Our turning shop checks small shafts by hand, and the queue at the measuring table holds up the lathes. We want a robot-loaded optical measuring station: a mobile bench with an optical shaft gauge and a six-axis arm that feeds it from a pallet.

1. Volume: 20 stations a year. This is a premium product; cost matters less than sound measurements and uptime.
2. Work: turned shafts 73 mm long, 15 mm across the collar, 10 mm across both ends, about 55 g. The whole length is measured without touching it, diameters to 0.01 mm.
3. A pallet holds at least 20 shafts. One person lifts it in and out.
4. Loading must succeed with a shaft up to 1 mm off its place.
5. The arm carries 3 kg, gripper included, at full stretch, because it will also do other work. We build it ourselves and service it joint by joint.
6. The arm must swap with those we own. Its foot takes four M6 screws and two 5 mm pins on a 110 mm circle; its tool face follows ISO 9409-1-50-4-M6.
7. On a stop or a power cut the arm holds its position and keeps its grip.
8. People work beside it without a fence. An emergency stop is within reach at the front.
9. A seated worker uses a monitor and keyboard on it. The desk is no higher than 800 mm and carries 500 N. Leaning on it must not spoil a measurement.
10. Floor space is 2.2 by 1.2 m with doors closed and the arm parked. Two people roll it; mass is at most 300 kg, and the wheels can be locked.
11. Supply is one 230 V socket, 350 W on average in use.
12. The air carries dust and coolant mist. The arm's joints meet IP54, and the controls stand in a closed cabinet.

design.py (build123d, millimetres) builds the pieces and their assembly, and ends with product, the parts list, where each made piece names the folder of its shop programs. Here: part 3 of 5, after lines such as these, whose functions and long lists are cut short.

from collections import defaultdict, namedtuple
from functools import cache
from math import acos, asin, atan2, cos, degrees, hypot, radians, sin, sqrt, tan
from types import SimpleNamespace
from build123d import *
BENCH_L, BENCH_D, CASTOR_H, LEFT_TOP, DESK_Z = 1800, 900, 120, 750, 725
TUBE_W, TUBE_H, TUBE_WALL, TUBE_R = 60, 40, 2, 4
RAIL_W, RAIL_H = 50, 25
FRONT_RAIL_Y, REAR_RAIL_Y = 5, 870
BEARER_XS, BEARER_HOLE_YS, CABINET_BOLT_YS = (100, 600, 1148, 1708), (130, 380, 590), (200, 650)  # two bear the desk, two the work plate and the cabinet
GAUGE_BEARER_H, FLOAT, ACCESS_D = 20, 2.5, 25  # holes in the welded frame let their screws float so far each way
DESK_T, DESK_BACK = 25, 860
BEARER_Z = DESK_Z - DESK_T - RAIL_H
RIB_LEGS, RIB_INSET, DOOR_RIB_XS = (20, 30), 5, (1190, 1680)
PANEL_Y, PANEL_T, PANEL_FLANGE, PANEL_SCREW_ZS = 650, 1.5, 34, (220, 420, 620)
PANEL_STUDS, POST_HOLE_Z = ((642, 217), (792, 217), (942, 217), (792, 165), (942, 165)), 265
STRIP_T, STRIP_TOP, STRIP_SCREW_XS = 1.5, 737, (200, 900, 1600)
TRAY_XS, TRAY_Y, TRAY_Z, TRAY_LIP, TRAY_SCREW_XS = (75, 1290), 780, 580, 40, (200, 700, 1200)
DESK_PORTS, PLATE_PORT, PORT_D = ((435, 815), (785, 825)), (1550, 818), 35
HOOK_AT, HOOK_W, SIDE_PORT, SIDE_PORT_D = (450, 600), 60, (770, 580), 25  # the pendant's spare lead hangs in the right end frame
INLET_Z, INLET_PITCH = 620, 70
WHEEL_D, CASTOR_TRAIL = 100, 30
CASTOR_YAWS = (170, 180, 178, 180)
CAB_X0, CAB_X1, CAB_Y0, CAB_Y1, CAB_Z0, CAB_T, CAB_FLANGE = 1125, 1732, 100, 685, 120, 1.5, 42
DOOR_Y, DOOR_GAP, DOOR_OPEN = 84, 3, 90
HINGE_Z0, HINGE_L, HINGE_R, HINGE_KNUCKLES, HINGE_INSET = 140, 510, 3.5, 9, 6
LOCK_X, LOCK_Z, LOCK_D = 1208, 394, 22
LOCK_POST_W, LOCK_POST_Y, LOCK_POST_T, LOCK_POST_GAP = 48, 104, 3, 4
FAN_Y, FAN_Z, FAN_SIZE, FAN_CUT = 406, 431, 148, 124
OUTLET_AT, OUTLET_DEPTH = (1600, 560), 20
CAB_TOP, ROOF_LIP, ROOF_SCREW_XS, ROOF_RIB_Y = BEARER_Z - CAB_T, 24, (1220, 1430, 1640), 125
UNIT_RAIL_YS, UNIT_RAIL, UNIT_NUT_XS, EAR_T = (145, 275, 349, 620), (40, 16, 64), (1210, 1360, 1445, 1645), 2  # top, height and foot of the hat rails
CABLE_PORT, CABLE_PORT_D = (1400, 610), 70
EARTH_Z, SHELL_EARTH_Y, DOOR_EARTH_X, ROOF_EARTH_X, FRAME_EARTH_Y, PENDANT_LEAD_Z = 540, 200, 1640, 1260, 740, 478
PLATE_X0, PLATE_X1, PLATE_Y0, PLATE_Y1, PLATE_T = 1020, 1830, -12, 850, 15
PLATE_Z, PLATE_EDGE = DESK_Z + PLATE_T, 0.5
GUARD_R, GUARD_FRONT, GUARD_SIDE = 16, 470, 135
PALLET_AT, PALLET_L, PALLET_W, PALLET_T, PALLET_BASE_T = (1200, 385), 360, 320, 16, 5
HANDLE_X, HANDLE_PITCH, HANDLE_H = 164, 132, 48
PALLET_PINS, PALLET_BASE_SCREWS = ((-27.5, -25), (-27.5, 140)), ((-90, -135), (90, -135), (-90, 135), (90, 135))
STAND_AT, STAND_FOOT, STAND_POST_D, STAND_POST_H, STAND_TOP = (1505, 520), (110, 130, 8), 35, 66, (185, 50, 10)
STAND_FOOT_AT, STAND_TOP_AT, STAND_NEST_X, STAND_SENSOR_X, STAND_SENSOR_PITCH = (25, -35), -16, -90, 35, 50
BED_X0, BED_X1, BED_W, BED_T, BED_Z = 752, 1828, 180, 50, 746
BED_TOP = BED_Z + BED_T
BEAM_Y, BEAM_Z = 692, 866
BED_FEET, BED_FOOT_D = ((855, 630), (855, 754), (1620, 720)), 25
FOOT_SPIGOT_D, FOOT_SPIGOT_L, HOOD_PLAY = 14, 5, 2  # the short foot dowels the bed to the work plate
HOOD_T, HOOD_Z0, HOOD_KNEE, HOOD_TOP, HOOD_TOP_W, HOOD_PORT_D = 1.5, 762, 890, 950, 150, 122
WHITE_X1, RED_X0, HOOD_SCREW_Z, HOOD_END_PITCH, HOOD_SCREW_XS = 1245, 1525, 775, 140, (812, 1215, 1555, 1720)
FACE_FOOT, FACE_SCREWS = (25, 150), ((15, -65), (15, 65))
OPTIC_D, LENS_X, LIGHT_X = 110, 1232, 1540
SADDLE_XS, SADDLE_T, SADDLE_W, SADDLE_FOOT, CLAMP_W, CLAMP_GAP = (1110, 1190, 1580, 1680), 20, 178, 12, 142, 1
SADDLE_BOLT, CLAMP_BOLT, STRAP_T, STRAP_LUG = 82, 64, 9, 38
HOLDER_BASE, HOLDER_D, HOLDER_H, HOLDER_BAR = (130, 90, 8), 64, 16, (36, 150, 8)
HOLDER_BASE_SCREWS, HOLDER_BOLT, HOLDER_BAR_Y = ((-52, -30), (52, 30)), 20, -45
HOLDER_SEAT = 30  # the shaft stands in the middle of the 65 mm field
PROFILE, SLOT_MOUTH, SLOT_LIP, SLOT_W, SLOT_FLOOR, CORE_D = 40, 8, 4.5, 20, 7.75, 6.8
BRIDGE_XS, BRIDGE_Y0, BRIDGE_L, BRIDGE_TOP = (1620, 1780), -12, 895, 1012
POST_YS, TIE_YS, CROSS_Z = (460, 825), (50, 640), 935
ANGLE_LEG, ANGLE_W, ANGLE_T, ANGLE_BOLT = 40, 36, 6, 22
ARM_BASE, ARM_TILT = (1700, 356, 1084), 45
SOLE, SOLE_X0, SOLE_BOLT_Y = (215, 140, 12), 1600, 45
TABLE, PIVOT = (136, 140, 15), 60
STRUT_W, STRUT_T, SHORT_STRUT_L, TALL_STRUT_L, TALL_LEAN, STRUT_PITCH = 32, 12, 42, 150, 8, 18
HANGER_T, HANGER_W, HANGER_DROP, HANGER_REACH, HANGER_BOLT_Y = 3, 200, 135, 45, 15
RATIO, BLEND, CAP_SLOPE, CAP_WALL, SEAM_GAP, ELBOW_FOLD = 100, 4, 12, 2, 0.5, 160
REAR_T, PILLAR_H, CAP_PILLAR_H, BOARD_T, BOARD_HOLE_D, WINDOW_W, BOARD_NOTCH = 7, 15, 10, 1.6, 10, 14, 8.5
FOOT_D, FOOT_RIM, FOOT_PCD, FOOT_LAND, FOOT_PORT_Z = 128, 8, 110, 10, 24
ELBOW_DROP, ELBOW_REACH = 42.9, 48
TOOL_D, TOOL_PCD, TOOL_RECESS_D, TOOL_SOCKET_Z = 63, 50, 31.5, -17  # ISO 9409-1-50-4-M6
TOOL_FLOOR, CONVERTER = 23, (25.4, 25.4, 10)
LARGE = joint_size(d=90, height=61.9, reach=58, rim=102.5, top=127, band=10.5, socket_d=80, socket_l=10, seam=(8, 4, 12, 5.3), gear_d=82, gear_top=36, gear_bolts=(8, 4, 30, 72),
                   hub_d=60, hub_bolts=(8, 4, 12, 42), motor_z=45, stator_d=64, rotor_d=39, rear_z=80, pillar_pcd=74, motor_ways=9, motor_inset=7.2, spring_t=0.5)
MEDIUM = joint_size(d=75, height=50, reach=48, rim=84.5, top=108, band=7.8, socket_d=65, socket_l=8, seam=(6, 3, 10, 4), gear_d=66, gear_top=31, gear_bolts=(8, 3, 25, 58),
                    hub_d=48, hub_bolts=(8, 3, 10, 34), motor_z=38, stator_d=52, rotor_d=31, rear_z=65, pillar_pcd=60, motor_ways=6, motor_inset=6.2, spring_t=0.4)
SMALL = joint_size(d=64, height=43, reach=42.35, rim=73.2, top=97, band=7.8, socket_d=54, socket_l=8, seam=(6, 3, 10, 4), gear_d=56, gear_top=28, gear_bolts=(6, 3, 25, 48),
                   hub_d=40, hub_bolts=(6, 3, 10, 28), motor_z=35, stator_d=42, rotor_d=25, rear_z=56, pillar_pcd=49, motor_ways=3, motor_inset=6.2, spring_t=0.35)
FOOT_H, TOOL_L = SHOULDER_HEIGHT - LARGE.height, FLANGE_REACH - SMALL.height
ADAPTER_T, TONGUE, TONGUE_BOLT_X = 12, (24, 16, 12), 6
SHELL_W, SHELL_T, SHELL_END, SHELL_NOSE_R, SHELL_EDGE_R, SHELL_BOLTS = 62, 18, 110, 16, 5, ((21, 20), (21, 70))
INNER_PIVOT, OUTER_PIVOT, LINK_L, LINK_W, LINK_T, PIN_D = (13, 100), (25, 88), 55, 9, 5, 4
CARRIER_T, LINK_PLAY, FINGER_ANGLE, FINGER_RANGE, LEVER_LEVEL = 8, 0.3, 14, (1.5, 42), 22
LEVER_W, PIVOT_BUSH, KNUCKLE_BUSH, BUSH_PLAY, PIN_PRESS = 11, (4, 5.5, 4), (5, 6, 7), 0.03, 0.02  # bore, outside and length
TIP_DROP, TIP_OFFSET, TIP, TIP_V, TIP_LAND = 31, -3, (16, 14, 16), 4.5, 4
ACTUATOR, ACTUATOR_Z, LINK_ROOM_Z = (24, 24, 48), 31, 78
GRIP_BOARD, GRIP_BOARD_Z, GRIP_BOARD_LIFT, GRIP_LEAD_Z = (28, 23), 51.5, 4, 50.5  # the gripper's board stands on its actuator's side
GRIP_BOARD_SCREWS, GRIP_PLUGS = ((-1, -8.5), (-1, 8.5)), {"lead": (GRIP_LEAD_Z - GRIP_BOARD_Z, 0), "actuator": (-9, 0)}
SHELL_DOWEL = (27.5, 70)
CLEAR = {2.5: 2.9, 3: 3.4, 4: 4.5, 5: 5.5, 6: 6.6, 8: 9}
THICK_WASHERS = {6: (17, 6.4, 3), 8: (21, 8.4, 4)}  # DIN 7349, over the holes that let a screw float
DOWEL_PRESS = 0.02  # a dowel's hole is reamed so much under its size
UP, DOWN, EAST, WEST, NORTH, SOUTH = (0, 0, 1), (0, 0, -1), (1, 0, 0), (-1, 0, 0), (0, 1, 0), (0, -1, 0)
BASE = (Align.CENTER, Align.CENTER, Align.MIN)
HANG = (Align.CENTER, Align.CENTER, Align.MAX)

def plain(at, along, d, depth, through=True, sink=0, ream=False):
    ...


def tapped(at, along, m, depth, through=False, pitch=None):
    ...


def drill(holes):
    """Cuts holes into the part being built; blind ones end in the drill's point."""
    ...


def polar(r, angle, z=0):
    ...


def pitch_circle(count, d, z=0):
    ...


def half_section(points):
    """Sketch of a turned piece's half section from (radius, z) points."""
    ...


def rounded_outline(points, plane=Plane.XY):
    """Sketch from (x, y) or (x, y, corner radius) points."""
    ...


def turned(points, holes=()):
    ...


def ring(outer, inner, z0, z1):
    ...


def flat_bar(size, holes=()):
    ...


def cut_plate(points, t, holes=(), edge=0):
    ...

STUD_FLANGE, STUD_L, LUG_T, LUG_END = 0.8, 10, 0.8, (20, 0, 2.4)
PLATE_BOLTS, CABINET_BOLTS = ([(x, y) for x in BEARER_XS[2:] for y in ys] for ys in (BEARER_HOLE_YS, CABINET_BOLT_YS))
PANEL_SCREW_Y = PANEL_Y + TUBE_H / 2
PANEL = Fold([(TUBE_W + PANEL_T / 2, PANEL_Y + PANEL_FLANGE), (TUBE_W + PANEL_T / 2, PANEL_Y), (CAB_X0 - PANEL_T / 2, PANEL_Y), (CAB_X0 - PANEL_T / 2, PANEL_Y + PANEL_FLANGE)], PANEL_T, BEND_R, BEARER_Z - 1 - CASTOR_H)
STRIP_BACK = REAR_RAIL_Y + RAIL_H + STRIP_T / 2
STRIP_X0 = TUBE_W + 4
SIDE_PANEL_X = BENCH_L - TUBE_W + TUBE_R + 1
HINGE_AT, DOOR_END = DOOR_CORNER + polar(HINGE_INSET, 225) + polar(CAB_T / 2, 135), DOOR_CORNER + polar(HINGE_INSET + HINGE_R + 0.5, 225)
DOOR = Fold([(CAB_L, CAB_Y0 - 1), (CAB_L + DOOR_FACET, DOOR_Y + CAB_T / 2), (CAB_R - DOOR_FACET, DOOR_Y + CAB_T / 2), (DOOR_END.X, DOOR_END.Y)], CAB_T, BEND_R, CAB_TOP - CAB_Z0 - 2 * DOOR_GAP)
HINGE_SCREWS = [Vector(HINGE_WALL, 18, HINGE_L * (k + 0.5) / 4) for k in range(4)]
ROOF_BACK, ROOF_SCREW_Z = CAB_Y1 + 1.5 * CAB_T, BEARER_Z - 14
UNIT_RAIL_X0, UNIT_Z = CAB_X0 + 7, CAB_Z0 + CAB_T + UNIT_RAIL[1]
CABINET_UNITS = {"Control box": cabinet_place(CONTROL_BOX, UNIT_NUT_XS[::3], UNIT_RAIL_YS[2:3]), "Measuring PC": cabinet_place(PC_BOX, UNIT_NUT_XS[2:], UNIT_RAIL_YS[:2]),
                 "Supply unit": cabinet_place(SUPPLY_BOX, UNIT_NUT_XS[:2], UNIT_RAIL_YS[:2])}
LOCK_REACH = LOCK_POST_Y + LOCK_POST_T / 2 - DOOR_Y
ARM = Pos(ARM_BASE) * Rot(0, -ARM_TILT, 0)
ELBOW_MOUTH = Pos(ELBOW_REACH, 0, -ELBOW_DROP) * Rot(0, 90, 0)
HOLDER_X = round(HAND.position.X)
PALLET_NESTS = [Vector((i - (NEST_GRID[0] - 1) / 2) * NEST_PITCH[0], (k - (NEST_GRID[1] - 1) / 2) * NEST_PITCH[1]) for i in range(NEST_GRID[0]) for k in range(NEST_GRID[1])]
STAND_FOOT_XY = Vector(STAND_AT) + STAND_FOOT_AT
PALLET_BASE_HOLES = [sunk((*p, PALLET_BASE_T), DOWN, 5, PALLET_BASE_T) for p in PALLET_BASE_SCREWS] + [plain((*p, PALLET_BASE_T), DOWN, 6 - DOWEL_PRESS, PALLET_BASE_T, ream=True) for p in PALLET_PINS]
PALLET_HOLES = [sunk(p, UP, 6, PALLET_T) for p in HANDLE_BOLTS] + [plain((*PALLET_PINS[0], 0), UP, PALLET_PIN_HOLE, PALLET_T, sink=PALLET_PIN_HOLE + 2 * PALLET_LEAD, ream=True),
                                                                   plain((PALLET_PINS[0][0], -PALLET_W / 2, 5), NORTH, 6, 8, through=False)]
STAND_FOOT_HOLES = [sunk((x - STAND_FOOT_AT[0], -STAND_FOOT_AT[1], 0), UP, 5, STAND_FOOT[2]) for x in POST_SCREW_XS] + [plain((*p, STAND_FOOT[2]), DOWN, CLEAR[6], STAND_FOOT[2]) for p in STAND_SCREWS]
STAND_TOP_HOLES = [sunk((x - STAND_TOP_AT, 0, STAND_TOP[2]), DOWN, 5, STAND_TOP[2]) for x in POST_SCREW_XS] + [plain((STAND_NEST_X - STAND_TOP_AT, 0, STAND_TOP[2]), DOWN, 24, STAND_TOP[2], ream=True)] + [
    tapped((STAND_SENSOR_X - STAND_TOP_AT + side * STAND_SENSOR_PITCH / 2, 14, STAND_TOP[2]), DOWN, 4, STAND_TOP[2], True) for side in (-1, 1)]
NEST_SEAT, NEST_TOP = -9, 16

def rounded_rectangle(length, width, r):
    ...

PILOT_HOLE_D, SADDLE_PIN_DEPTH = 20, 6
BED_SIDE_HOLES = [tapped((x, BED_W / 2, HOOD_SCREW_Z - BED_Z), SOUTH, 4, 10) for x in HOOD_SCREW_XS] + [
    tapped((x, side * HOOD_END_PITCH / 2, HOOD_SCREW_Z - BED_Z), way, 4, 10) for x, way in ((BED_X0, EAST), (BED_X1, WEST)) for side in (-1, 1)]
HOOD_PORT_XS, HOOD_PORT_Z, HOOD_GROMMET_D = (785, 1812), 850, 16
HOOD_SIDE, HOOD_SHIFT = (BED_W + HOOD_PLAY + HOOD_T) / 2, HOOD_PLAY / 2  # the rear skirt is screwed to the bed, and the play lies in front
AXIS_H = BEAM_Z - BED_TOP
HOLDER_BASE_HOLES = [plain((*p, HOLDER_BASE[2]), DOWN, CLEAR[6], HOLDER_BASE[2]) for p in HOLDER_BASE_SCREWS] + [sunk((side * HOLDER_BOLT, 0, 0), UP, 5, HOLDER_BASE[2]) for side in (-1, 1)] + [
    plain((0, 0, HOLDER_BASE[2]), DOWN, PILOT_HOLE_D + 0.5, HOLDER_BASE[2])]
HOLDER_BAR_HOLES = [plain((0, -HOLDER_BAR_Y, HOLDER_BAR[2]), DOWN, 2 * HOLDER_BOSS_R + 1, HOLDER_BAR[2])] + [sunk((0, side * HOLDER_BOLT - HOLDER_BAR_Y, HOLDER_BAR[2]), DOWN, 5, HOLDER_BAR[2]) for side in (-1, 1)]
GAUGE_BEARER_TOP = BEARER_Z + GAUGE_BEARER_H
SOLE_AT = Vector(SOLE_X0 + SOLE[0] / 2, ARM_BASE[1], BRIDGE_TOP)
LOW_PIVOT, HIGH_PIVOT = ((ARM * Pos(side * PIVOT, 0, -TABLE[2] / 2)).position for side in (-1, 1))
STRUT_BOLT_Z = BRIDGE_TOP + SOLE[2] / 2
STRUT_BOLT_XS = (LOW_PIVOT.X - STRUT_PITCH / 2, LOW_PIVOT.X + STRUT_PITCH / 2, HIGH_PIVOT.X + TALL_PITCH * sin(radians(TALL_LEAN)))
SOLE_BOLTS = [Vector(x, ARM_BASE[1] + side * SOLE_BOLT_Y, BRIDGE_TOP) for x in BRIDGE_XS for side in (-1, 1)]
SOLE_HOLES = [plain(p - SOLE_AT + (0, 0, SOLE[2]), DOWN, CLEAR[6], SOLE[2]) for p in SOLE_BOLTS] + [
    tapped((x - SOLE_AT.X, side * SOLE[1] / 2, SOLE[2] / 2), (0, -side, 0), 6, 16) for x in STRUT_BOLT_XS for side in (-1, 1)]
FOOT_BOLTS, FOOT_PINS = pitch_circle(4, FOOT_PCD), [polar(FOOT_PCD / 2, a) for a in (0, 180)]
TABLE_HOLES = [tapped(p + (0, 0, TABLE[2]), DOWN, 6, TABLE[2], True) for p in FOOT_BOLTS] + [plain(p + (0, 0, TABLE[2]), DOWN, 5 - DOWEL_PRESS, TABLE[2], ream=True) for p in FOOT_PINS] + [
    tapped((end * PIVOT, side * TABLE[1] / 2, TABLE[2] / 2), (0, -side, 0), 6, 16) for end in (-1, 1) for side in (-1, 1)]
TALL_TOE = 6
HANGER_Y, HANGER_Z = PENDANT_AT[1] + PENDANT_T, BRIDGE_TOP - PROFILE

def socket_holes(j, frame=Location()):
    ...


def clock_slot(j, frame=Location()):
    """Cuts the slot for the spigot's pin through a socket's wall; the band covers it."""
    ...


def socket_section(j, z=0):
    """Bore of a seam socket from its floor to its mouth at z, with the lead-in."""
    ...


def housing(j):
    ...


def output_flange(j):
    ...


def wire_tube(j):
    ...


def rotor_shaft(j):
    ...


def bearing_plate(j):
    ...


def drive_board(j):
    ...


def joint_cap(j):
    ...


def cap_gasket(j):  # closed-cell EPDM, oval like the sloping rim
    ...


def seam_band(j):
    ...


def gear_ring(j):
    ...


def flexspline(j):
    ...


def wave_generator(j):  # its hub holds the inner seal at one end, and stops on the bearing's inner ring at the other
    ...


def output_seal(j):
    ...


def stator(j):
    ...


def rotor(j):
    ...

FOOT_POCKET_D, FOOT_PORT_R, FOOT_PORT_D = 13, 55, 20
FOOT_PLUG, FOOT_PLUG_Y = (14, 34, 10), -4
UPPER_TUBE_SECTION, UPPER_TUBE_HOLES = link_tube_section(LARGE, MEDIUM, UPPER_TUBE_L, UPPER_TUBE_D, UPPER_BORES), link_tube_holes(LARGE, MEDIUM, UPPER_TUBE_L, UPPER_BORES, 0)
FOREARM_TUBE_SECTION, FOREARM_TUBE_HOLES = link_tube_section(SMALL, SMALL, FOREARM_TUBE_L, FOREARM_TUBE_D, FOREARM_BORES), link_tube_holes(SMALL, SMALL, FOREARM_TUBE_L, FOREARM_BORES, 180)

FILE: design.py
@cache
def make_upper_arm_tube():
    return turned(UPPER_TUBE_SECTION, UPPER_TUBE_HOLES)


@cache
def make_forearm_tube():
    return turned(FOREARM_TUBE_SECTION, FOREARM_TUBE_HOLES)


ELBOW_R, ELBOW_NECK = MEDIUM.branch_d / 2, [(2, 35), (ELBOW_REACH - SMALL.band + 1, SMALL.branch_d / 2), (ELBOW_REACH, SMALL.branch_d / 2)]  # x and radius
ELBOW_ROOMS = ((58, ELBOW_DROP + 14), (46, ELBOW_REACH - 5))  # bore and depth from each mouth
ELBOW_HOLES = socket_holes(MEDIUM) + socket_holes(SMALL, ELBOW_MOUTH)


@cache
def make_elbow():
    with BuildPart() as elbow:
        with BuildSketch(Plane.XZ.rotated((0, 0, 180))):
            with BuildLine():
                Polyline((0, -ELBOW_DROP - ELBOW_R), (0, 0), (ELBOW_R, 0), (ELBOW_R, -ELBOW_DROP))
                RadiusArc((ELBOW_R, -ELBOW_DROP), (0, -ELBOW_DROP - ELBOW_R), ELBOW_R)
            make_face()
        revolve(axis=Axis.Z)
        add(ELBOW_MOUTH * Rot(0, 0, 90) * turned([(r, x - ELBOW_REACH) for x, r in [(ELBOW_NECK[0][0], 0), *ELBOW_NECK, (ELBOW_REACH, 0)]]))
        fillet([e for e in elbow.edges(Select.NEW) if e.geom_type != GeomType.LINE], BLEND)
        for frame, j, (d, depth) in zip((Location(), ELBOW_MOUTH), (MEDIUM, SMALL), ELBOW_ROOMS):
            add(frame * turned([(0, -depth), (d / 2, -depth), (d / 2, -j.socket_l), *socket_section(j), (0, 0)]), mode=Mode.SUBTRACT)
            clock_slot(j, frame)
        drill(ELBOW_HOLES)
    return elbow.part


TOOL_FLANGE_SECTION = [(0, 6.5 - TOOL_L), (TOOL_RECESS_D / 2, 6.5 - TOOL_L), (TOOL_RECESS_D / 2, 0.5 - TOOL_L), (TOOL_RECESS_D / 2 + 0.5, -TOOL_L), (TOOL_D / 2 - 1, -TOOL_L), (TOOL_D / 2, 1 - TOOL_L), (TOOL_D / 2, -SMALL.band - 0.2),
                       (SMALL.branch_d / 2, -SMALL.band - 0.2), (SMALL.branch_d / 2, 0), *socket_section(SMALL)[::-1], (23, -SMALL.socket_l), (23, -TOOL_FLOOR), (0, -TOOL_FLOOR)]
TOOL_BOLTS, TOOL_PIN = pitch_circle(4, TOOL_PCD), polar(TOOL_PCD / 2, 90)
TOOL_FLANGE_HOLES = [tapped(p - (0, 0, TOOL_L), UP, 6, 9) for p in TOOL_BOLTS] + [plain(TOOL_PIN - (0, 0, TOOL_L), UP, 6, 7.5, through=False, ream=True)] + socket_holes(SMALL) + [
    tapped((TOOL_D / 2, 0, TOOL_SOCKET_Z), WEST, 8, 9, True, pitch=1)]


@cache
def make_tool_flange():  # ISO 9409-1-50-4-M6
    with BuildPart() as flange:
        revolve(half_section(TOOL_FLANGE_SECTION), Axis.Z)
        clock_slot(SMALL)
        drill(TOOL_FLANGE_HOLES)
    return flange.part


@cache
def make_tool_supply():
    return flat_bar(CONVERTER)


@cache
def make_tool_socket():  # M8, eight pins
    return turned([(0, -8), (4, -8), (4, 0), (5, 0), (5, 2), (4, 2), (4, 4), (5, 4), (5, 14), (3, 20), (0, 20)])


@cache
def make_large_housing():
    return housing(LARGE)


@cache
def make_medium_housing():
    return housing(MEDIUM)


@cache
def make_small_housing():
    return housing(SMALL)


@cache
def make_large_output_flange():
    return output_flange(LARGE)


@cache
def make_medium_output_flange():
    return output_flange(MEDIUM)


@cache
def make_small_output_flange():
    return output_flange(SMALL)


@cache
def make_large_wire_tube():
    return wire_tube(LARGE)


@cache
def make_medium_wire_tube():
    return wire_tube(MEDIUM)


@cache
def make_small_wire_tube():
    return wire_tube(SMALL)


@cache
def make_large_rotor_shaft():
    return rotor_shaft(LARGE)


@cache
def make_medium_rotor_shaft():
    return rotor_shaft(MEDIUM)


@cache
def make_small_rotor_shaft():
    return rotor_shaft(SMALL)


@cache
def make_large_bearing_plate():
    return bearing_plate(LARGE)


@cache
def make_medium_bearing_plate():
    return bearing_plate(MEDIUM)


@cache
def make_small_bearing_plate():
    return bearing_plate(SMALL)


@cache
def make_large_drive_board():
    return drive_board(LARGE)


@cache
def make_medium_drive_board():
    return drive_board(MEDIUM)


@cache
def make_small_drive_board():
    return drive_board(SMALL)


@cache
def make_large_joint_cap():
    return joint_cap(LARGE)


@cache
def make_medium_joint_cap():
    return joint_cap(MEDIUM)


@cache
def make_small_joint_cap():
    return joint_cap(SMALL)


@cache
def make_large_cap_gasket():
    return cap_gasket(LARGE)


@cache
def make_medium_cap_gasket():
    return cap_gasket(MEDIUM)


@cache
def make_small_cap_gasket():
    return cap_gasket(SMALL)


@cache
def make_large_seam_band():
    return seam_band(LARGE)


@cache
def make_medium_seam_band():
    return seam_band(MEDIUM)


@cache
def make_small_seam_band():
    return seam_band(SMALL)


@cache
def make_large_gear_ring():
    return gear_ring(LARGE)


@cache
def make_medium_gear_ring():
    return gear_ring(MEDIUM)


@cache
def make_small_gear_ring():
    return gear_ring(SMALL)


@cache
def make_large_flexspline():
    return flexspline(LARGE)


@cache
def make_medium_flexspline():
    return flexspline(MEDIUM)


@cache
def make_small_flexspline():
    return flexspline(SMALL)


@cache
def make_large_wave_generator():
    return wave_generator(LARGE)


@cache
def make_medium_wave_generator():
    return wave_generator(MEDIUM)


@cache
def make_small_wave_generator():
    return wave_generator(SMALL)


@cache
def make_large_output_seal():
    return output_seal(LARGE)


@cache
def make_medium_output_seal():
    return output_seal(MEDIUM)


@cache
def make_small_output_seal():
    return output_seal(SMALL)


@cache
def make_large_stator():
    return stator(LARGE)


@cache
def make_medium_stator():
    return stator(MEDIUM)


@cache
def make_small_stator():
    return stator(SMALL)


@cache
def make_large_rotor():
    return rotor(LARGE)


@cache
def make_medium_rotor():
    return rotor(MEDIUM)


@cache
def make_small_rotor():
    return rotor(SMALL)


# ================================================================ Gripper
ADAPTER_SECTION = [(0, -4), (TOOL_RECESS_D / 2 - 0.5, -4), (TOOL_RECESS_D / 2 - 0.02, -3.5), (TOOL_RECESS_D / 2 - 0.02, 0), (TOOL_D / 2 - 0.5, 0), (TOOL_D / 2, 0.5), (TOOL_D / 2, ADAPTER_T), (0, ADAPTER_T)]
TONGUE_BOLT_Z, TONGUE_R, ADAPTER_SEAT = ADAPTER_T + TONGUE[2] / 2, 4, 5.5
ADAPTER_HOLES = [tapped((side * TONGUE_BOLT_X, TONGUE[1] / 2, TONGUE_BOLT_Z), SOUTH, 4, TONGUE[1], True) for side in (-1, 1)] + [plain((TOOL_PIN.X, -TOOL_PIN.Y, 0), UP, 6.1, 7, through=False)]
LINK_Y = CARRIER_T / 2 + LINK_PLAY
LINK_ROOM = LINK_Y + LINK_T + LINK_PLAY
SHELL_OUTLINE = [(-SHELL_W / 2, ADAPTER_T), (SHELL_W / 2, ADAPTER_T), (SHELL_W / 2, SHELL_END, SHELL_NOSE_R), (-SHELL_W / 2, SHELL_END, SHELL_NOSE_R)]
LEAD_SLOT, SHELL_WALL = (7, 5), 2.5
SHELL_POCKETS = {"tongue": (TONGUE[0] + 0.2, ADAPTER_T - 10, ADAPTER_T + TONGUE[2] + 3.3, TONGUE[1] / 2), "actuator": (ACTUATOR[0] + 0.1, ACTUATOR_Z - 0.05, ACTUATOR_Z + ACTUATOR[2] + 0.05, ACTUATOR[1] / 2 + 0.05),
                 "board": (SHELL_W - 2 * SHELL_WALL, GRIP_BOARD_Z - 17, GRIP_BOARD_Z + 15, ACTUATOR[1] / 2 + 0.05), "links": (SHELL_W + 20, LINK_ROOM_Z - 4, SHELL_END + 10, LINK_ROOM),
                 "lead": (SHELL_W + 20, GRIP_LEAD_Z - LEAD_SLOT[0] / 2, GRIP_LEAD_Z + LEAD_SLOT[0] / 2, LEAD_SLOT[1] / 2)}  # width, from, to, depth
POCKET_R = 3.2
PIVOT_HOLES = [plain((side * x, z, LINK_ROOM), UP, PIVOT_BUSH[1], PIVOT_BUSH[2] + 0.7, through=False, sink=PIVOT_BUSH[1] + 0.6, ream=True) for x, z in (INNER_PIVOT, OUTER_PIVOT) for side in (-1, 1)]
SHELL_HOLES = PIVOT_HOLES + [tapped((-x, z, 0), UP, 4, 11) for x, z in SHELL_BOLTS] + [
    plain((side * SHELL_DOWEL[0], SHELL_DOWEL[1], 0), UP, 3 - side * DOWEL_PRESS, 5, through=False, sink=3.6, ream=True) for side in (-1, 1)]  # each half holds one dowel and takes the other's
SHELL_CBORES = [(TONGUE_BOLT_X, TONGUE_BOLT_Z), *SHELL_BOLTS]
SHELL_SEAT = 12.5
LINK_HOLES = [plain((0, y, 0), UP, PIN_D, LINK_T, sink=PIN_D + 0.6, ream=True) for y in (0, LINK_L)]
CARRIER_PINS = [(0, 0), (OUTER_PIVOT[0] - INNER_PIVOT[0], OUTER_PIVOT[1] - INNER_PIVOT[1])]
CARRIER_HOLES = [plain((*p, CARRIER_T), DOWN, KNUCKLE_BUSH[1], CARRIER_T, sink=KNUCKLE_BUSH[1] + 0.6, ream=True) for p in CARRIER_PINS] + [plain((-TIP_OFFSET + 5, TIP_DROP, CARRIER_T / 2), WEST, CLEAR[3], 5)]


@cache
def make_gripper_adapter():
    with BuildPart() as adapter:
        revolve(half_section(ADAPTER_SECTION), Axis.Z)
        with BuildSketch(Plane.XY.offset(ADAPTER_T)):
            RectangleRounded(*TONGUE[:2], TONGUE_R)
        extrude(amount=TONGUE[2])
        with Locations(*[p + (0, 0, ADAPTER_T) for p in TOOL_BOLTS]):
            CounterBoreHole(CLEAR[6] / 2, 5.25, ADAPTER_T - ADAPTER_SEAT, ADAPTER_T)
        drill(ADAPTER_HOLES)
    return adapter.part


@cache
def make_gripper_shell():
    with BuildPart() as shell:
        extrude(rounded_outline(SHELL_OUTLINE), SHELL_T, dir=UP)
        fillet([e for e in shell.edges().group_by(Axis.Z)[-1] if e.center().Y > ADAPTER_T + 1], SHELL_EDGE_R)
        for width, y0, y1, depth in SHELL_POCKETS.values():
            with BuildSketch(), Locations((0, (y0 + y1) / 2)):
                RectangleRounded(width, y1 - y0, POCKET_R)
            extrude(amount=depth, mode=Mode.SUBTRACT)
        with Locations(*[(*p, SHELL_T) for p in SHELL_CBORES]):
            CounterBoreHole(CLEAR[4] / 2, 4, SHELL_T - SHELL_SEAT)
        drill(SHELL_HOLES)
    return shell.part


ACTUATOR_THREADS = [tapped((ACTUATOR[0] / 2, y, GRIP_BOARD_Z - ACTUATOR_Z + x), WEST, 2.5, 6.5) for x, y in GRIP_BOARD_SCREWS]


@cache
def make_actuator_case():
    with BuildPart() as case:
        Box(*ACTUATOR, align=BASE)
        fillet(case.edges().filter_by(Axis.Y), 3.5)
        with Locations((0, 0, 10)):
            Cylinder(4.03, ACTUATOR[2], align=BASE, mode=Mode.SUBTRACT)
        drill(ACTUATOR_THREADS)
    return case.part


@cache
def make_gripper_board():
    return cut_plate(rounded_rectangle(*GRIP_BOARD, 1.5), BOARD_T, [plain((*p, 0), UP, 2.7, BOARD_T) for p in GRIP_BOARD_SCREWS])


@cache
def make_board_spacer():
    return ring(5, 2.7, 0, GRIP_BOARD_LIFT)


@cache
def make_lead_seal(bore):  # squeezed between the shells, z outward from the wall's inner face
    with BuildPart() as seal:
        Box(LEAD_SLOT[0], LEAD_SLOT[1] + 0.6, SHELL_WALL, align=BASE)
        with Locations((0, 0, -1), (0, 0, SHELL_WALL)):
            Box(LEAD_SLOT[0] + 2, LEAD_SLOT[1] + 2, 1, align=BASE)
        drill([plain((0, 0, -1), UP, bore, SHELL_WALL + 2)] if bore else [])
    return seal.part


def cross_pin_z(angle):
    return INNER_PIVOT[1] + INNER_PIVOT[0] * tan(radians(angle - LEVER_LEVEL))


@cache
def make_actuator_rod():  # origin in its cross pin
    with BuildPart() as rod:
        with Locations((0, 0, 4)):
            Cylinder(4, 46, align=HANG)
        with Locations(Rot(90, 0, 0)):
            Cylinder(PIN_D / 2, 2 * (LINK_Y + LINK_T))
    return rod.part


@cache
def make_plain_bush(bore, outside, length):  # sold oversize for an H7 hole
    return ring(outside + 0.08, bore, 0, length)


PIN_SEAT_R, PIN_SEAT_END, JOURNAL_END = (PIN_D + PIN_PRESS) / 2, LINK_Y + LINK_T, LINK_ROOM + PIVOT_BUSH[2] - 0.4
PIVOT_R, KNUCKLE_R = ((bush[0] - BUSH_PLAY) / 2 for bush in (PIVOT_BUSH, KNUCKLE_BUSH))
# Each half of a pin from its end to its middle; the links are pressed home against the shoulders
PIVOT_PIN_HALF = [(PIVOT_R - 0.3, JOURNAL_END), (PIVOT_R, JOURNAL_END - 0.5), (PIVOT_R, PIN_SEAT_END + 0.1), (PIN_SEAT_R, PIN_SEAT_END - 0.3), (PIN_SEAT_R, LINK_Y), (3, LINK_Y)]
KNUCKLE_PIN_HALF = [(PIN_SEAT_R - 0.3, PIN_SEAT_END), (PIN_SEAT_R, PIN_SEAT_END - 0.5), (PIN_SEAT_R, LINK_Y), (KNUCKLE_R, LINK_Y)]


def shouldered_pin(half):
    return turned([(0, half[0][1]), *half, *[(r, -z) for r, z in half[::-1]], (0, -half[0][1])])


@cache
def make_pivot_pin():
    return shouldered_pin(PIVOT_PIN_HALF)


@cache
def make_knuckle_pin():
    return shouldered_pin(KNUCKLE_PIN_HALF)


@cache
def make_finger_link():
    with BuildPart() as link:
        with BuildSketch(), Locations((0, LINK_L / 2)):
            SlotCenterToCenter(LINK_L, LINK_W, rotation=90)
        extrude(amount=LINK_T)
        drill(LINK_HOLES)
    return link.part


LEVER_SLOT = (INNER_PIVOT[0] - 0.5, INNER_PIVOT[0] + 1.5)


@cache
def make_drive_link():
    with BuildPart() as link:
        with BuildSketch() as outline:
            with Locations((0, LINK_L / 2)):
                SlotCenterToCenter(LINK_L, LINK_W, rotation=90)
            with Locations(polar(LEVER_SLOT[1] / 2, 180 + LEVER_LEVEL)):
                SlotCenterToCenter(LEVER_SLOT[1], LEVER_W, rotation=LEVER_LEVEL)
            fillet(outline.vertices().sort_by_distance((-LINK_W / 2, LINK_W / 3))[0], 2.5)
            with Locations(polar(sum(LEVER_SLOT) / 2, 180 + LEVER_LEVEL)):
                SlotCenterToCenter(LEVER_SLOT[1] - LEVER_SLOT[0], PIN_D + 0.2, rotation=LEVER_LEVEL, mode=Mode.SUBTRACT)
        extrude(amount=LINK_T)
        drill(LINK_HOLES)
    return link.part


@cache
def make_finger_carrier():
    (x, y), inner, end = CARRIER_PINS[1], -TIP_OFFSET, TIP_DROP + TIP[2] / 2
    return cut_plate([(-5, -3, 4), (x - 3, y - 5, 4), (x + 5, y - 5, 4), (x + 5, y + 5, 4), (inner + 5, 18, 6), (inner + 5, end), (inner, end), (inner, 14, 6), (-5, 6, 6)], CARRIER_T, CARRIER_HOLES)


@cache
def make_finger_tip():
    with BuildPart() as tip:
        with BuildSketch():
            Polygon((-2, -TIP[1] / 2), (TIP[0], -TIP[1] / 2), (TIP[0], -TIP_V), (TIP[0] - TIP_V, 0), (TIP[0], TIP_V), (TIP[0], TIP[1] / 2), (-2, TIP[1] / 2), (-2, CARRIER_T / 2 + 0.25), (0, CARRIER_T / 2 + 0.25),
                    (0, -CARRIER_T / 2 - 0.25), (-2, -CARRIER_T / 2 - 0.25), align=None)  # 90 degree prism, with a channel that grips the carrier
        extrude(amount=TIP[2] / 2, both=True)
        with BuildSketch():
            Polygon((TIP[0], -TIP_V - 0.8), (TIP[0], TIP_V + 0.8), (TIP[0] - TIP_V - 0.8, 0), align=None)  # relief: the shaft bears at both ends of the prism
        extrude(amount=TIP[2] / 2 - TIP_LAND, both=True, mode=Mode.SUBTRACT)
        drill([plain((0, 0, 0), EAST, 2.3, 8.5, through=False)])
    return tip.part


# ================================================================ Where the copies stand, what holds them, and the order in which they go in
at, bodies = defaultdict(list), defaultdict(list, bench=[])
joins, joints, couples, loops, drives, stops, cables = [], [], [], [], [], [], []


def put(piece, place, body="bench"):
    at[piece].append(place.location if isinstance(place, Plane) else place)
    bodies[body].append(name := f"{piece}-{len(at[piece])}")
    return name


def xyz(vector):
    return [round(v, 11) for v in Vector(vector)]


def point(frame, *p):
    return (frame * Pos(*p)).position


def heading(frame, way):
    return point(frame, way) - frame.position


def step(names, way=UP, travel=150):
    return {"put": [names] if isinstance(names, str) else list(names), "from": xyz(way), "travel": travel}


def group(name, steps, way=UP, travel=300):
    return [{"group": name, "steps": steps}, step("@" + name, way, travel)]


def fasten(piece, seats, frame=Location(), body="bench", travel=40):
    """Puts a screw at each (seat, way in); those that share a way share a step."""
    ways = defaultdict(list)
    for seat, way in seats:
        ways[tuple(xyz(-heading(frame, way)))].append(put(piece, frame * Plane(Vector(seat), z_dir=-Vector(way)).location, body))
    return [step(names, way, travel) for way, names in ways.items()]


def heads(holes, deeper=0.0):
    return [(h.at + h.along * deeper, h.along) for h in holes]


def join(kind, one, *others):
    joins.extend([one, other, kind] for other in others)


def hinge(name, on, moves, frame, **words):
    joints.append({"name": name, "type": "hinge", "on": on, "moves": moves, "at": xyz(frame.position), "axis": xyz(heading(frame, UP)), **words})


def slide(name, on, moves, frame, **words):
    hinge(name, on, moves, frame, type="slide", **words)


def route(body, frame, *marks):
    """Marks of a cable's way on one body: (point, direction) in that frame."""
    return [[body, xyz(point(frame, p)), xyz(heading(frame, way).normalized())] for p, way in marks]


def back(marks):
    return [[body, p, [-v for v in way]] for body, p, way in marks[::-1]]


def cable(d, *routes, finish="black rubber"):
    cables.append({"d": d, "finish": finish, "through": [mark for marks in routes for mark in marks]})


def ribs(piece, sheet, x, y, z0, height, body="bench"):
    """Angles spot-welded behind the lower and the upper edge of a sheet."""
    names = [put(piece, Plane((x, y, z), x_dir=NORTH, z_dir=EAST), body) for z in (z0 + RIB_INSET, z0 + height - RIB_INSET - RIB_LEGS[0])]
    join("weld", sheet, *names)
    return step(names, NORTH)

EARTHS = {"shell": Plane((CAB_X0 + CAB_T, SHELL_EARTH_Y, EARTH_Z), x_dir=DOWN, z_dir=EAST).location, "door": Plane((DOOR_EARTH_X, DOOR_Y + CAB_T, EARTH_Z), x_dir=DOWN, z_dir=NORTH).location,
          "roof": Plane((ROOF_EARTH_X, SHELL_EARTH_Y, CAB_TOP), x_dir=WEST, z_dir=DOWN).location, "frame": Plane((BEARER_XS[2], FRAME_EARTH_Y, BEARER_Z), x_dir=EAST, z_dir=DOWN).location}


def earth(name, metal, body="bench"):
    """A weld stud, masked when the metal is coated, with its lug and nut."""
    frame = EARTHS[name]
    parts = [put(piece, frame * Pos(0, 0, z), body) for piece, z in (("Earth stud", 0), ("Earth lug", STUD_FLANGE), ("Earth nut", STUD_FLANGE + LUG_T))]
    join("weld", metal, parts[0])
    return [step(part, heading(frame, UP), 60) for part in parts]


def end_frame(x, top, legs):
    low = put("Low rail", Plane((x, TUBE_H, CASTOR_H + TUBE_H / 2), x_dir=UP, z_dir=NORTH))
    steps, uprights = [step(low)], []
    for leg, y, way in zip(legs, (TUBE_H / 2, BENCH_D - TUBE_H / 2), (SOUTH, NORTH)):
        uprights.append(name := put(leg, Plane((x, y, CASTOR_H), x_dir=way, z_dir=UP)))
        plug = put("Castor plug", Pos(x, y, CASTOR_H))
        join("weld", name, low, plug)
        steps += [step(name, way), step(plug, DOWN)]
    rail = put("Top rail", Plane((x, TUBE_H / 2, top - TUBE_H / 2), x_dir=UP, z_dir=NORTH))
    join("weld", rail, *uprights)
    return steps + [step(rail)], uprights, low, rail


def lay_out_bench():
    order, left_legs, low, top = end_frame(TUBE_W / 2, LEFT_TOP, ("Front left leg", "Rear left leg"))
    post = put("Mid post", Plane((TUBE_W / 2, PANEL_SCREW_Y, CASTOR_H + TUBE_H), x_dir=SOUTH, z_dir=UP))
    rails = [put(rail, Plane((TUBE_W, y + RAIL_H / 2, DESK_Z - RAIL_W / 2), x_dir=NORTH, z_dir=EAST)) for rail, y in (("Front rail", FRONT_RAIL_Y), ("Rear rail", REAR_RAIL_Y))]
    across = lambda x, h: Plane((x, FRONT_RAIL_Y + RAIL_H, BEARER_Z + h / 2), x_dir=UP, z_dir=NORTH)
    bearers = [put(piece, across(x, RAIL_H)) for piece, x in zip(("Bearer", "Bearer", "Plate bearer", "Plate bearer"), BEARER_XS)] + [put("Gauge bearer", across(BED_FEET[0][0], GAUGE_BEARER_H))]
    right, right_legs, *right_rails = end_frame(BENCH_L - TUBE_W / 2, DESK_Z, ("Right leg", "Right leg"))
    right.append(step(panel := put("Side panel", Plane((SIDE_PANEL_X, TUBE_H, CASTOR_H + TUBE_H), x_dir=NORTH, z_dir=EAST)), EAST))
    right.append(step(hook := put("Lead hook", Plane((0, HOOK_AT[0] + HOOK_W / 2, 0), x_dir=EAST, z_dir=SOUTH)), EAST))
    join("weld", panel, hook)  # spot welds
    join("weld", panel, *right_legs, *right_rails)
    join("weld", post, low, top)  # MAG fillet and butt welds
    for rail, *legs in zip(rails, left_legs, right_legs):
        join("weld", rail, *legs, *bearers)
    order += [step(post, WEST), step(rails, EAST), step(bearers), *group("right end frame", right, EAST)]
    sleeves = [put("Bearer sleeve", Pos(*p, BEARER_Z)) for p in PLATE_BOLTS]
    join("weld", bearers[2], *sleeves[:3])  # in a weld chamfer, dressed flush
    join("weld", bearers[3], *sleeves[3:])
    order += [step(sleeves, DOWN, 30), *earth("frame", bearers[2])]
    for k, (plug, yaw) in enumerate(zip(at["Castor plug"], CASTOR_YAWS), 1):
        swivel = plug * Rot(0, 0, yaw)
        axle = swivel * Pos(CASTOR_TRAIL, 0, WHEEL_D / 2 - CASTOR_H) * Rot(90, 0, 0)
        order.append(step([put("Castor stem", plug), put("Castor body", swivel, f"castor {k}"), put("Castor wheels", axle, f"wheels {k}")], DOWN))
        hinge(f"swivel {k}", "bench", f"castor {k}", swivel)
        hinge(f"wheel {k}", f"castor {k}", f"wheels {k}", axle, holds_by=[f"Castor body-{k}", f"Castor wheels-{k}"])
    join("snap", panel, bush := put("Side grommet", Plane((SIDE_PANEL_X + PANEL_T, *SIDE_PORT), z_dir=WEST)))
    order.append(step(bush, EAST, 20))
    desk, liners = put("Desk top", Pos(0, 0, DESK_Z - DESK_T)), [put("Port liner", Pos(*p, DESK_Z)) for p in DESK_PORTS]
    join("press", desk, *liners)
    order += [step(desk), step(liners, UP, 30)]
    order += fasten("Desk screw", [((x, y, BEARER_Z + RAIL_H - TUBE_WALL), UP) for x in BEARER_XS[:2] for y in BEARER_HOLE_YS], travel=60)
    order.append(step([put("Desk sleeve", Pos(*p, DESK_Z - DESK_T)) for p in PLATE_BOLTS], UP, 30))
    order.append(step(put("Duct cover", Plane((STRIP_X0, 0, 0), x_dir=NORTH, z_dir=EAST))))
    order += fasten("Panel screw", [((x, STRIP_BACK + STRIP_T / 2, DESK_Z - RAIL_W / 2), SOUTH) for x in STRIP_SCREW_XS])
    inlet = Plane((TUBE_W / 2, BENCH_D - TUBE_H, INLET_Z), x_dir=EAST, z_dir=SOUTH).location
    order.append(step(put("Mains inlet", inlet), WEST))
    return order + fasten("Panel screw", [((0, side * INLET_PITCH / 2, 3), DOWN) for side in (-1, 1)], inlet)


def lay_out_cabinet():
    upright = Plane((0, CAB_Y1, 0), x_dir=EAST, z_dir=SOUTH).location
    shell, side, rear = put("Cabinet shell", upright), put("Cabinet side", upright), put("Cabinet back", Pos(0, CAB_T, 0) * upright)
    post = put("Lock post", Pos(0, 0, CAB_Z0 + LOCK_POST_GAP))
    join("weld", shell, side, rear, post)  # stitch and spot welds
    join("weld", side, rear)
    nuts = [put("Cabinet nut", Pos(x, y, CAB_TOP - CAB_T) * Rot(180, 0, 0)) for x, y in CABINET_BOLTS]
    fan, bush = put("Filter fan", Plane((CAB_X0, FAN_Y, FAN_Z), x_dir=SOUTH, z_dir=WEST)), put("Cable grommet", Pos(CABLE_PORT[0], CAB_T, CABLE_PORT[1]) * upright)
    join("press", shell, *nuts[:2])
    join("press", side, *nuts[2:])
    join("snap", shell, fan)
    join("snap", rear, bush, outlet := put("Outlet filter", Plane((OUTLET_AT[0], CAB_Y1 + CAB_T, OUTLET_AT[1]), x_dir=WEST, z_dir=NORTH)))
    steps = [step(shell), *earth("shell", shell)]
    for y in UNIT_RAIL_YS:
        join("weld", shell, rail := put("Unit rail", Plane((UNIT_RAIL_X0, y, CAB_Z0 + CAB_T), x_dir=NORTH, z_dir=EAST)))  # spot welds
        seats = [middle + p for _, middle, screws in CABINET_UNITS.values() for p in screws if abs(middle.Y + p.Y - y) < 1]
        inserts = [put("Cabinet nut", Pos(p + (0, 0, UNIT_Z - CAB_T)) * Rot(180, 0, 0)) for p in seats]
        join("press", rail, *inserts)
        steps += group(f"unit rail at {y}", [step(rail), step(inserts, DOWN, 30)], EAST, 620) if inserts else [step(rail, EAST, 620)]
    steps += [step(side), step(nuts, DOWN, 30), step(post, SOUTH), step(rear, NORTH), step(fan, WEST), step(outlet, NORTH), step(bush, NORTH, 20)]
    lock = Plane((LOCK_X, DOOR_Y, LOCK_Z), x_dir=EAST, z_dir=SOUTH).location
    door = put("Door", Pos(0, 0, CAB_Z0 + DOOR_GAP), "door")
    pivot = Pos(HINGE_AT + (0, 0, HINGE_Z0))
    leaves = [put("Hinge door leaf", pivot, "door"), put("Hinge pin leaf", pivot)]
    join("weld", door, leaves[0])  # spot welds
    steps += group("door", [step(door), ribs("Door rib", door, DOOR_RIB_XS[0], DOOR_Y + CAB_T, CAB_Z0 + DOOR_GAP, DOOR.width, "door"), *earth("door", door, "door"),
                            step(leaves, NORTH), step([put("Lock body", lock, "door"), put("Lock knob", lock, "lock")], SOUTH),
                            step(put("Lock nut", lock * Pos(0, 0, -CAB_T - 5), "door"), NORTH)], SOUTH)
    steps += fasten("Hinge screw", [(p + (CAB_T, 0, 0), WEST) for p in HINGE_SCREWS], pivot)
    for piece, z in (("Lock cam", -LOCK_REACH), ("Lock washer", -LOCK_REACH - 4)):
        steps.append({"put": [put(piece, lock * Pos(0, 0, z), "lock")], "path": [[0, 40, 0], [60, 0, 0], [0, 0, 320]]})
    steps += fasten("Lock screw", [((0, 0, -LOCK_REACH - 4), UP)], lock, "lock")
    for unit, (_, middle, screws) in CABINET_UNITS.items():
        place = Pos(middle + (0, 0, UNIT_Z))
        steps += [step(put(unit, place), UP, 600), *fasten("Button screw M6x12", [(p + (0, 0, EAR_T), DOWN) for p in screws], place)]
    roof, rib = put("Cabinet roof", Plane((CAB_X0, 0, 0), x_dir=NORTH, z_dir=EAST)), put("Roof rib", Plane((DOOR_RIB_XS[0], ROOF_RIB_Y, CAB_TOP), x_dir=DOWN, z_dir=EAST))
    join("weld", roof, rib)  # spot welds
    steps += group("roof", [step(roof), step(rib, DOWN), *earth("roof", roof)]) + fasten("Panel screw", [((x, ROOF_BACK + CAB_T / 2, ROOF_SCREW_Z), SOUTH) for x in ROOF_SCREW_XS])
    hinge("door", "bench", "door", pivot, range=[0, DOOR_OPEN], after={"lock": 90}, holds_by="hand")
    hinge("lock", "door", "lock", lock, range=[0, 90], holds_by=["Lock body-1", "Lock knob-1"])
    # The cabinet hangs on its own screws, and floats on them until it lies against the rear panel
    order = group("cabinet", steps, DOWN, 100) + [step([put("Wide washer", Pos(*p, BEARER_Z + TUBE_WALL)) for p in CABINET_BOLTS], UP, 70)]
    return order + fasten("Cap screw M6x16", [((*p, BEARER_Z + TUBE_WALL + THICK_WASHERS[6][2]), DOWN) for p in CABINET_BOLTS], travel=80)


def lay_out_bridge():
    plate = put("Work plate", Pos(0, 0, DESK_Z))
    steps = [step(plate), step([put("Bridge post", Pos(x, y, PLATE_Z) * Rot(0, 0, turn)) for x, turn in zip(BRIDGE_XS, (0, 180)) for y in POST_YS])]
    steps += fasten("Flat screw M8x35", [((x, y, DESK_Z + 0.2), UP) for x in BRIDGE_XS for y in POST_YS])
    beams = [put(beam, Plane((x, BRIDGE_Y0, BRIDGE_TOP - PROFILE / 2), x_dir=WEST, z_dir=NORTH)) for beam, x in zip(("Left beam", "Right beam"), BRIDGE_XS)]
    for spots, first in (([(y, CROSS_Z) for y in POST_YS], []), ([(y, BRIDGE_TOP - PROFILE / 2) for y in TIE_YS], beams)):
        if first:
            steps += [step(first), *fasten("Cap screw M8x45", [((x, y, BRIDGE_TOP - PROFILE / 2 + SLOT_FLOOR), DOWN) for x in BRIDGE_XS for y in POST_YS], travel=60)]
        away, angles = Vector(SOUTH if first else DOWN), []  # angles stand in front of the upper ties, and under the front one of the lower
        for y, z in spots[::-1]:
            tie = [step(put("Bridge tie", Plane((BRIDGE_XS[0] + PROFILE / 2, y, z), x_dir=NORTH, z_dir=EAST)))]
            for x, inward in zip(BRIDGE_XS, (Vector(EAST), Vector(WEST))) if first or y == POST_YS[0] else ():
                corner = Vector(x, y, z) + (inward + away) * PROFILE / 2
                nut = lambda along, out: put("Slot nut", Plane(corner + along * ANGLE_BOLT - out * SLOT_LIP, x_dir=along.cross(out), z_dir=out))
                tie.append(step(nut(inward, away), -inward, 40))
                steps.append(step(nut(away, inward), SOUTH if first else UP, y + 20 if first else 100))
                angles.append(Plane(corner, x_dir=inward, z_dir=inward.cross(away)).location)
            steps += group(f"tie at {y}", tie) if tie[1:] else tie
        steps += fasten("Cap screw M8x45", [((x - side * SLOT_FLOOR, y, z), (side, 0, 0)) for x, side in zip(BRIDGE_XS, (1, -1)) for y, z in spots], travel=60)
        for place in angles:
            steps += [step(put("Corner angle", place), UP if first else SOUTH, 60), *fasten("Button screw M6x16", [((ANGLE_BOLT, ANGLE_T, 0), SOUTH), ((ANGLE_T, ANGLE_BOLT, 0), WEST)], place, travel=20)]
    steps += [step([put("Slot nut", Pos(p - (0, 0, SLOT_LIP))) for p in SOLE_BOLTS[k::2]], SOUTH, 450) for k in (1, 0)]
    steps.append(step([put("Slot nut", Pos(x, HANGER_BOLT_Y, HANGER_Z + SLOT_LIP) * Rot(0, 180, 0)) for x in BRIDGE_XS], SOUTH, 60))
    for y, way in ((BRIDGE_Y0, SOUTH), (BRIDGE_Y0 + BRIDGE_L, NORTH)):
        caps = [put("End cap", Plane((x, y, BRIDGE_TOP - PROFILE / 2), x_dir=EAST, z_dir=way)) for x in BRIDGE_XS]
        steps.append(step(caps, way, 30))
        for cap, beam in zip(caps, beams):
            join("press", beam, cap)
    join("press", plate, liner := put("Port liner", Pos(*PLATE_PORT, PLATE_Z)))
    order = group("work plate", steps + [step(liner, UP, 30)])
    return order + fasten("Flat screw M6x55", [((*p, PLATE_Z - 0.2), DOWN) for p in PLATE_BOLTS], travel=70), plate


def lay_out_work_plate(plate):
    panel = put("Rear panel", Pos(0, 0, CASTOR_H))
    studs = [put("Panel stud", Plane((x, PANEL_Y - PANEL_T / 2, z), z_dir=SOUTH)) for x, z in PANEL_STUDS]
    join("press", panel, *studs)
    order = group("rear panel", [step(panel), step(studs, SOUTH, 20), ribs("Panel rib", panel, TUBE_W + RIB_INSET, PANEL_Y + PANEL_T / 2, CASTOR_H, PANEL.width)], NORTH, 260)
    order += fasten("Panel screw", [((x, PANEL_SCREW_Y, z), way) for x, way in ((TUBE_W + PANEL_T, WEST), (CAB_X0 - PANEL_T, EAST)) for z in PANEL_SCREW_ZS])
    order.append(step(put("Cable tray", Plane((TRAY_XS[0], 0, 0), x_dir=NORTH, z_dir=EAST)), DOWN))
    order += fasten("Panel screw", [((x, REAR_RAIL_Y + RAIL_H / 2, BEARER_Z - PANEL_T), UP) for x in TRAY_SCREW_XS])
    front = put("Front guard", Plane((PLATE_X0, PLATE_Y0, PLATE_Z), x_dir=NORTH, z_dir=EAST))
    side = put("Side guard", Plane((PLATE_X0, PLATE_Y0 + GUARD_SIDE, PLATE_Z), x_dir=EAST, z_dir=SOUTH))
    join("glue", plate, front, side)
    order += [step(front), step(side)]
    base = Pos(*PALLET_AT, PLATE_Z)
    pallet = base * Pos(0, 0, PALLET_BASE_T)
    name, pins = put("Pallet base", base), [put("Pallet pin", base * Pos(*p, 0)) for p in PALLET_PINS]
    join("press", name, *pins)
    order += [step(name), *fasten("Flat screw M5x16", heads(PALLET_BASE_HOLES[:4], 0.2), base), step(pins)]
    tray, handles = put("Pallet", pallet), [put("Pallet handle", pallet * Pos(side * HANDLE_X, 0, PALLET_T)) for side in (-1, 1)]
    shafts = [put("Test shaft", pallet * Pos(p + (0, 0, PALLET_T))) for p in PALLET_NESTS]
    for one, other in [(tray, name)] + [(shaft, tray) for shaft in shafts]:
        join("rests", one, other)
    order += group("pallet", [step(tray), step(handles), *fasten("Flat screw M6x25", heads(PALLET_HOLES[:4], 0.2), pallet)]) + [step(shafts)]
    foot = Pos(STAND_FOOT_XY + (0, 0, PLATE_Z))
    post = Pos(*STAND_AT, PLATE_Z + STAND_FOOT[2])
    top, deck = post * Pos(STAND_TOP_AT, 0, STAND_POST_H), post * Pos(0, 0, STAND_POST_H + STAND_TOP[2])
    steps = [step(put("Stand foot", foot)), step(put("Stand post", post)), *fasten("Flat screw M5x16", heads(STAND_FOOT_HOLES[:2], 0.2), foot), step(name := put("Stand top", top)),
             *fasten("Flat screw M5x16", heads(STAND_TOP_HOLES[:2], 0.2), top), step(nest := put("Regrip nest", deck * Pos(STAND_NEST_X, 0, 0))), step(put("Part sensor", deck * Pos(STAND_SENSOR_X, 0, 0))),
             *fasten("Cap screw M4x16", heads(STAND_TOP_HOLES[3:], -9), top)]
    join("glue", name, nest)  # retaining compound
    order += group("regrip stand", steps) + fasten("Button screw M6x20", heads(STAND_FOOT_HOLES[2:]), foot)
    order.append(step(shaft := put("Test shaft", deck * Pos(STAND_NEST_X, 0, NEST_SEAT))))
    join("rests", shaft, nest)
    return order


def lay_out_gauge():
    bed, top = Pos(0, BEAM_Y, BED_Z), Pos(0, BEAM_Y, BED_TOP)
    across = lambda x, z=0, shift=0: Plane((x, BEAM_Y - shift, z), x_dir=NORTH, z_dir=EAST).location
    name, pins = put("Optical bed", bed), [put("Saddle pin", top * Pos(x, 0, -SADDLE_PIN_DEPTH)) for x in SADDLE_XS]
    join("press", name, *pins)
    steps = [step(name), step(pins), step([put("Lens saddle", across(x - SADDLE_T / 2, BED_TOP)) for x in SADDLE_XS])]
    steps += fasten("Cap screw M6x25", [((x, side * SADDLE_BOLT, SADDLE_FOOT), DOWN) for x in SADDLE_XS for side in (-1, 1)], top, travel=90)
    lens, light = Plane((LENS_X, BEAM_Y, BEAM_Z), x_dir=SOUTH, z_dir=WEST).location, across(LIGHT_X, BEAM_Z)
    barrels = [put("Telecentric lens", lens), put("Illuminator", light)]
    straps = [put("Lens strap", across(x - SADDLE_T / 2, BEAM_Z)) for x in SADDLE_XS]
    windows = [put("Green filter", lens * Pos(0, 0, 2)), put("Illuminator lens", light * Pos(0, 0, 2))]
    for k, barrel in enumerate(barrels):
        join("clamp", barrel, *straps[2 * k:2 * k + 2])
        join("glue", barrel, windows[k])
    steps += [step(barrels), step(straps), *fasten("Cap screw M6x50", [((x, side * CLAMP_BOLT, AXIS_H + STRAP_LUG), DOWN) for x in SADDLE_XS for side in (-1, 1)], top, travel=70),
              step(windows[0], EAST, 30), step(windows[1], WEST, 30), step(put("Camera", lens * Pos(0, 0, 360)), WEST, 30)]
    faces = [put("White hood face", across(WHITE_X1, 0, HOOD_SHIFT)), put("Red hood face", across(RED_X0 - HOOD_T, 0, HOOD_SHIFT))]
    join("weld", faces[1], foot := put("Hood face foot", top * Pos(RED_X0, 0, 0)))
    steps += group("red face", [step(foot), step(faces[1], WEST)], WEST, 40) + fasten("Cover screw", [((RED_X0 + x, y, HOOD_T), DOWN) for x, y in FACE_SCREWS], top, travel=160)
    base = top * Pos(HOLDER_X, 0, 0)
    holder = base * Pos(0, 0, HOLDER_BASE[2])
    bar = holder * Pos(0, HOLDER_BAR_Y, HOLDER_H)
    steps += group("holder", [step(put("Holder base", base)), step(nest := put("Part holder", holder)), *fasten("Flat screw M5x16", heads(HOLDER_BASE_HOLES[2:4], 0.2), base),
                              step(put("Holder bar", bar)), *fasten("Flat screw M5x16", heads(HOLDER_BAR_HOLES[1:], 0.2), bar)])
    steps += fasten("Button screw M6x20", heads(HOLDER_BASE_HOLES[:2]), base)
    for colour, x0, end_x, port, outward, way in (("White", BED_X0, BED_X0 - HOOD_T, HOOD_PORT_XS[0], WEST, UP), ("Red", RED_X0, BED_X1, HOOD_PORT_XS[1], EAST, EAST)):
        wrap, end, face = put(f"{colour} hood", across(x0, 0, HOOD_SHIFT)), put(f"{colour} hood end", across(end_x, 0, HOOD_SHIFT)), faces[:colour == "White"]
        join("weld", wrap, end, *face)  # TIG corner welds, ground flush
        join("snap", wrap, bush := put("Hood grommet", Plane((port, BEAM_Y + BED_W / 2 + HOOD_T, HOOD_PORT_Z), z_dir=SOUTH)))
        steps += group(f"{colour.lower()} hood", [step(wrap), step(end, outward), *[step(name, EAST) for name in face], step(bush, NORTH, 20)], way, 320)
    steps += fasten("Cover screw", heads(BED_SIDE_HOLES, -HOOD_T), bed)
    feet = [put("Tall bed foot", Pos(*p, GAUGE_BEARER_TOP)) for p in BED_FEET[:2]] + [put("Short bed foot", Pos(*BED_FEET[2], PLATE_Z))]
    order = [step(feet, UP, 60), {"group": "gauge", "steps": steps}, {"put": ["@gauge"], "path": [[0, 0, FOOT_SPIGOT_L + 2], [-400, 0, 0], [0, 0, 300]]}]
    under = GAUGE_BEARER_TOP - TUBE_WALL  # the screws clamp metal on metal
    order += fasten("Foot washer", [((*p, under), UP) for p in BED_FEET[:2]]) + fasten("Cap screw M8x80", [((*p, under - THICK_WASHERS[8][2]), UP) for p in BED_FEET[:2]], travel=100)
    order += fasten("Flat screw M8x45", [((*BED_FEET[2], DESK_Z + 0.2), UP)], travel=80)
    order.append(step(shaft := put("Test shaft", holder * Pos(0, 0, HOLDER_SEAT))))
    join("rests", shaft, nest)
    return order


def lay_out_bracket():
    sole, table = Pos(SOLE_AT), ARM * Pos(0, 0, -TABLE[2])
    order = [step(put("Bracket sole", sole)), step([put("Washer", Pos(p + (0, 0, SOLE[2]))) for p in SOLE_BOLTS])]
    order += fasten("Cap screw M6x25", [(p + (0, 0, SOLE[2] + 1.6), DOWN) for p in SOLE_BOLTS])
    for side in (-1, 1):
        face = Plane((0, ARM_BASE[1] + side * (SOLE[1] + STRUT_T) / 2 + STRUT_T / 2, 0), x_dir=EAST, z_dir=SOUTH).location
        short = put("Short strut", face * Pos(LOW_PIVOT.X, BRIDGE_TOP + SHORT_STRUT_L / 2))
        tall = put("Tall strut", face * Pos(STRUT_BOLT_XS[2], STRUT_BOLT_Z) * Rot(0, 0, TALL_LEAN) * Pos(0, TALL_STRUT_L / 2 - TALL_TOE))
        order += [step([short, tall], (0, side, 0), 30), *fasten("Cap screw M6x25", [s for s in heads(SOLE_HOLES[4:], -STRUT_T) if s[1].Y == -side], sole)]
    order += [step(name := put("Bracket table", table), heading(ARM, UP)), *fasten("Cap screw M6x25", heads(TABLE_HOLES[6:], -STRUT_T), table)]
    pins = [put("Foot pin", ARM * Pos(p - (0, 0, 10))) for p in FOOT_PINS]
    join("press", name, *pins)
    up = heading(ARM, UP)
    join("glue", name, plug := put("Foot connector", ARM * Pos(0, FOOT_PLUG_Y, 0)))  # self-adhesive mount
    order += [step(pins, up), step(plug, up), step(put("Arm foot", ARM), up), step([put("Washer", ARM * Pos(p + (0, 0, FOOT_LAND))) for p in FOOT_BOLTS], up)]
    order += fasten("Cap screw M6x25", [(p + (0, 0, FOOT_LAND + 1.6), DOWN) for p in FOOT_BOLTS], ARM, travel=100)
    return order + [step(put("Cable gland", ARM * Plane((0, FOOT_PORT_R, FOOT_PORT_Z), z_dir=NORTH).location), NORTH, 40)]


CORE, LINK_CORES, PLUG_PITCH, PLUG_H, PLUG_ARCH = 1.2, ("red", "black", "yellow", "blue", "red", "black"), 2.5, 7, 13.6  # loose cores; JST XH and XA sockets, and how high the cores arch over the board
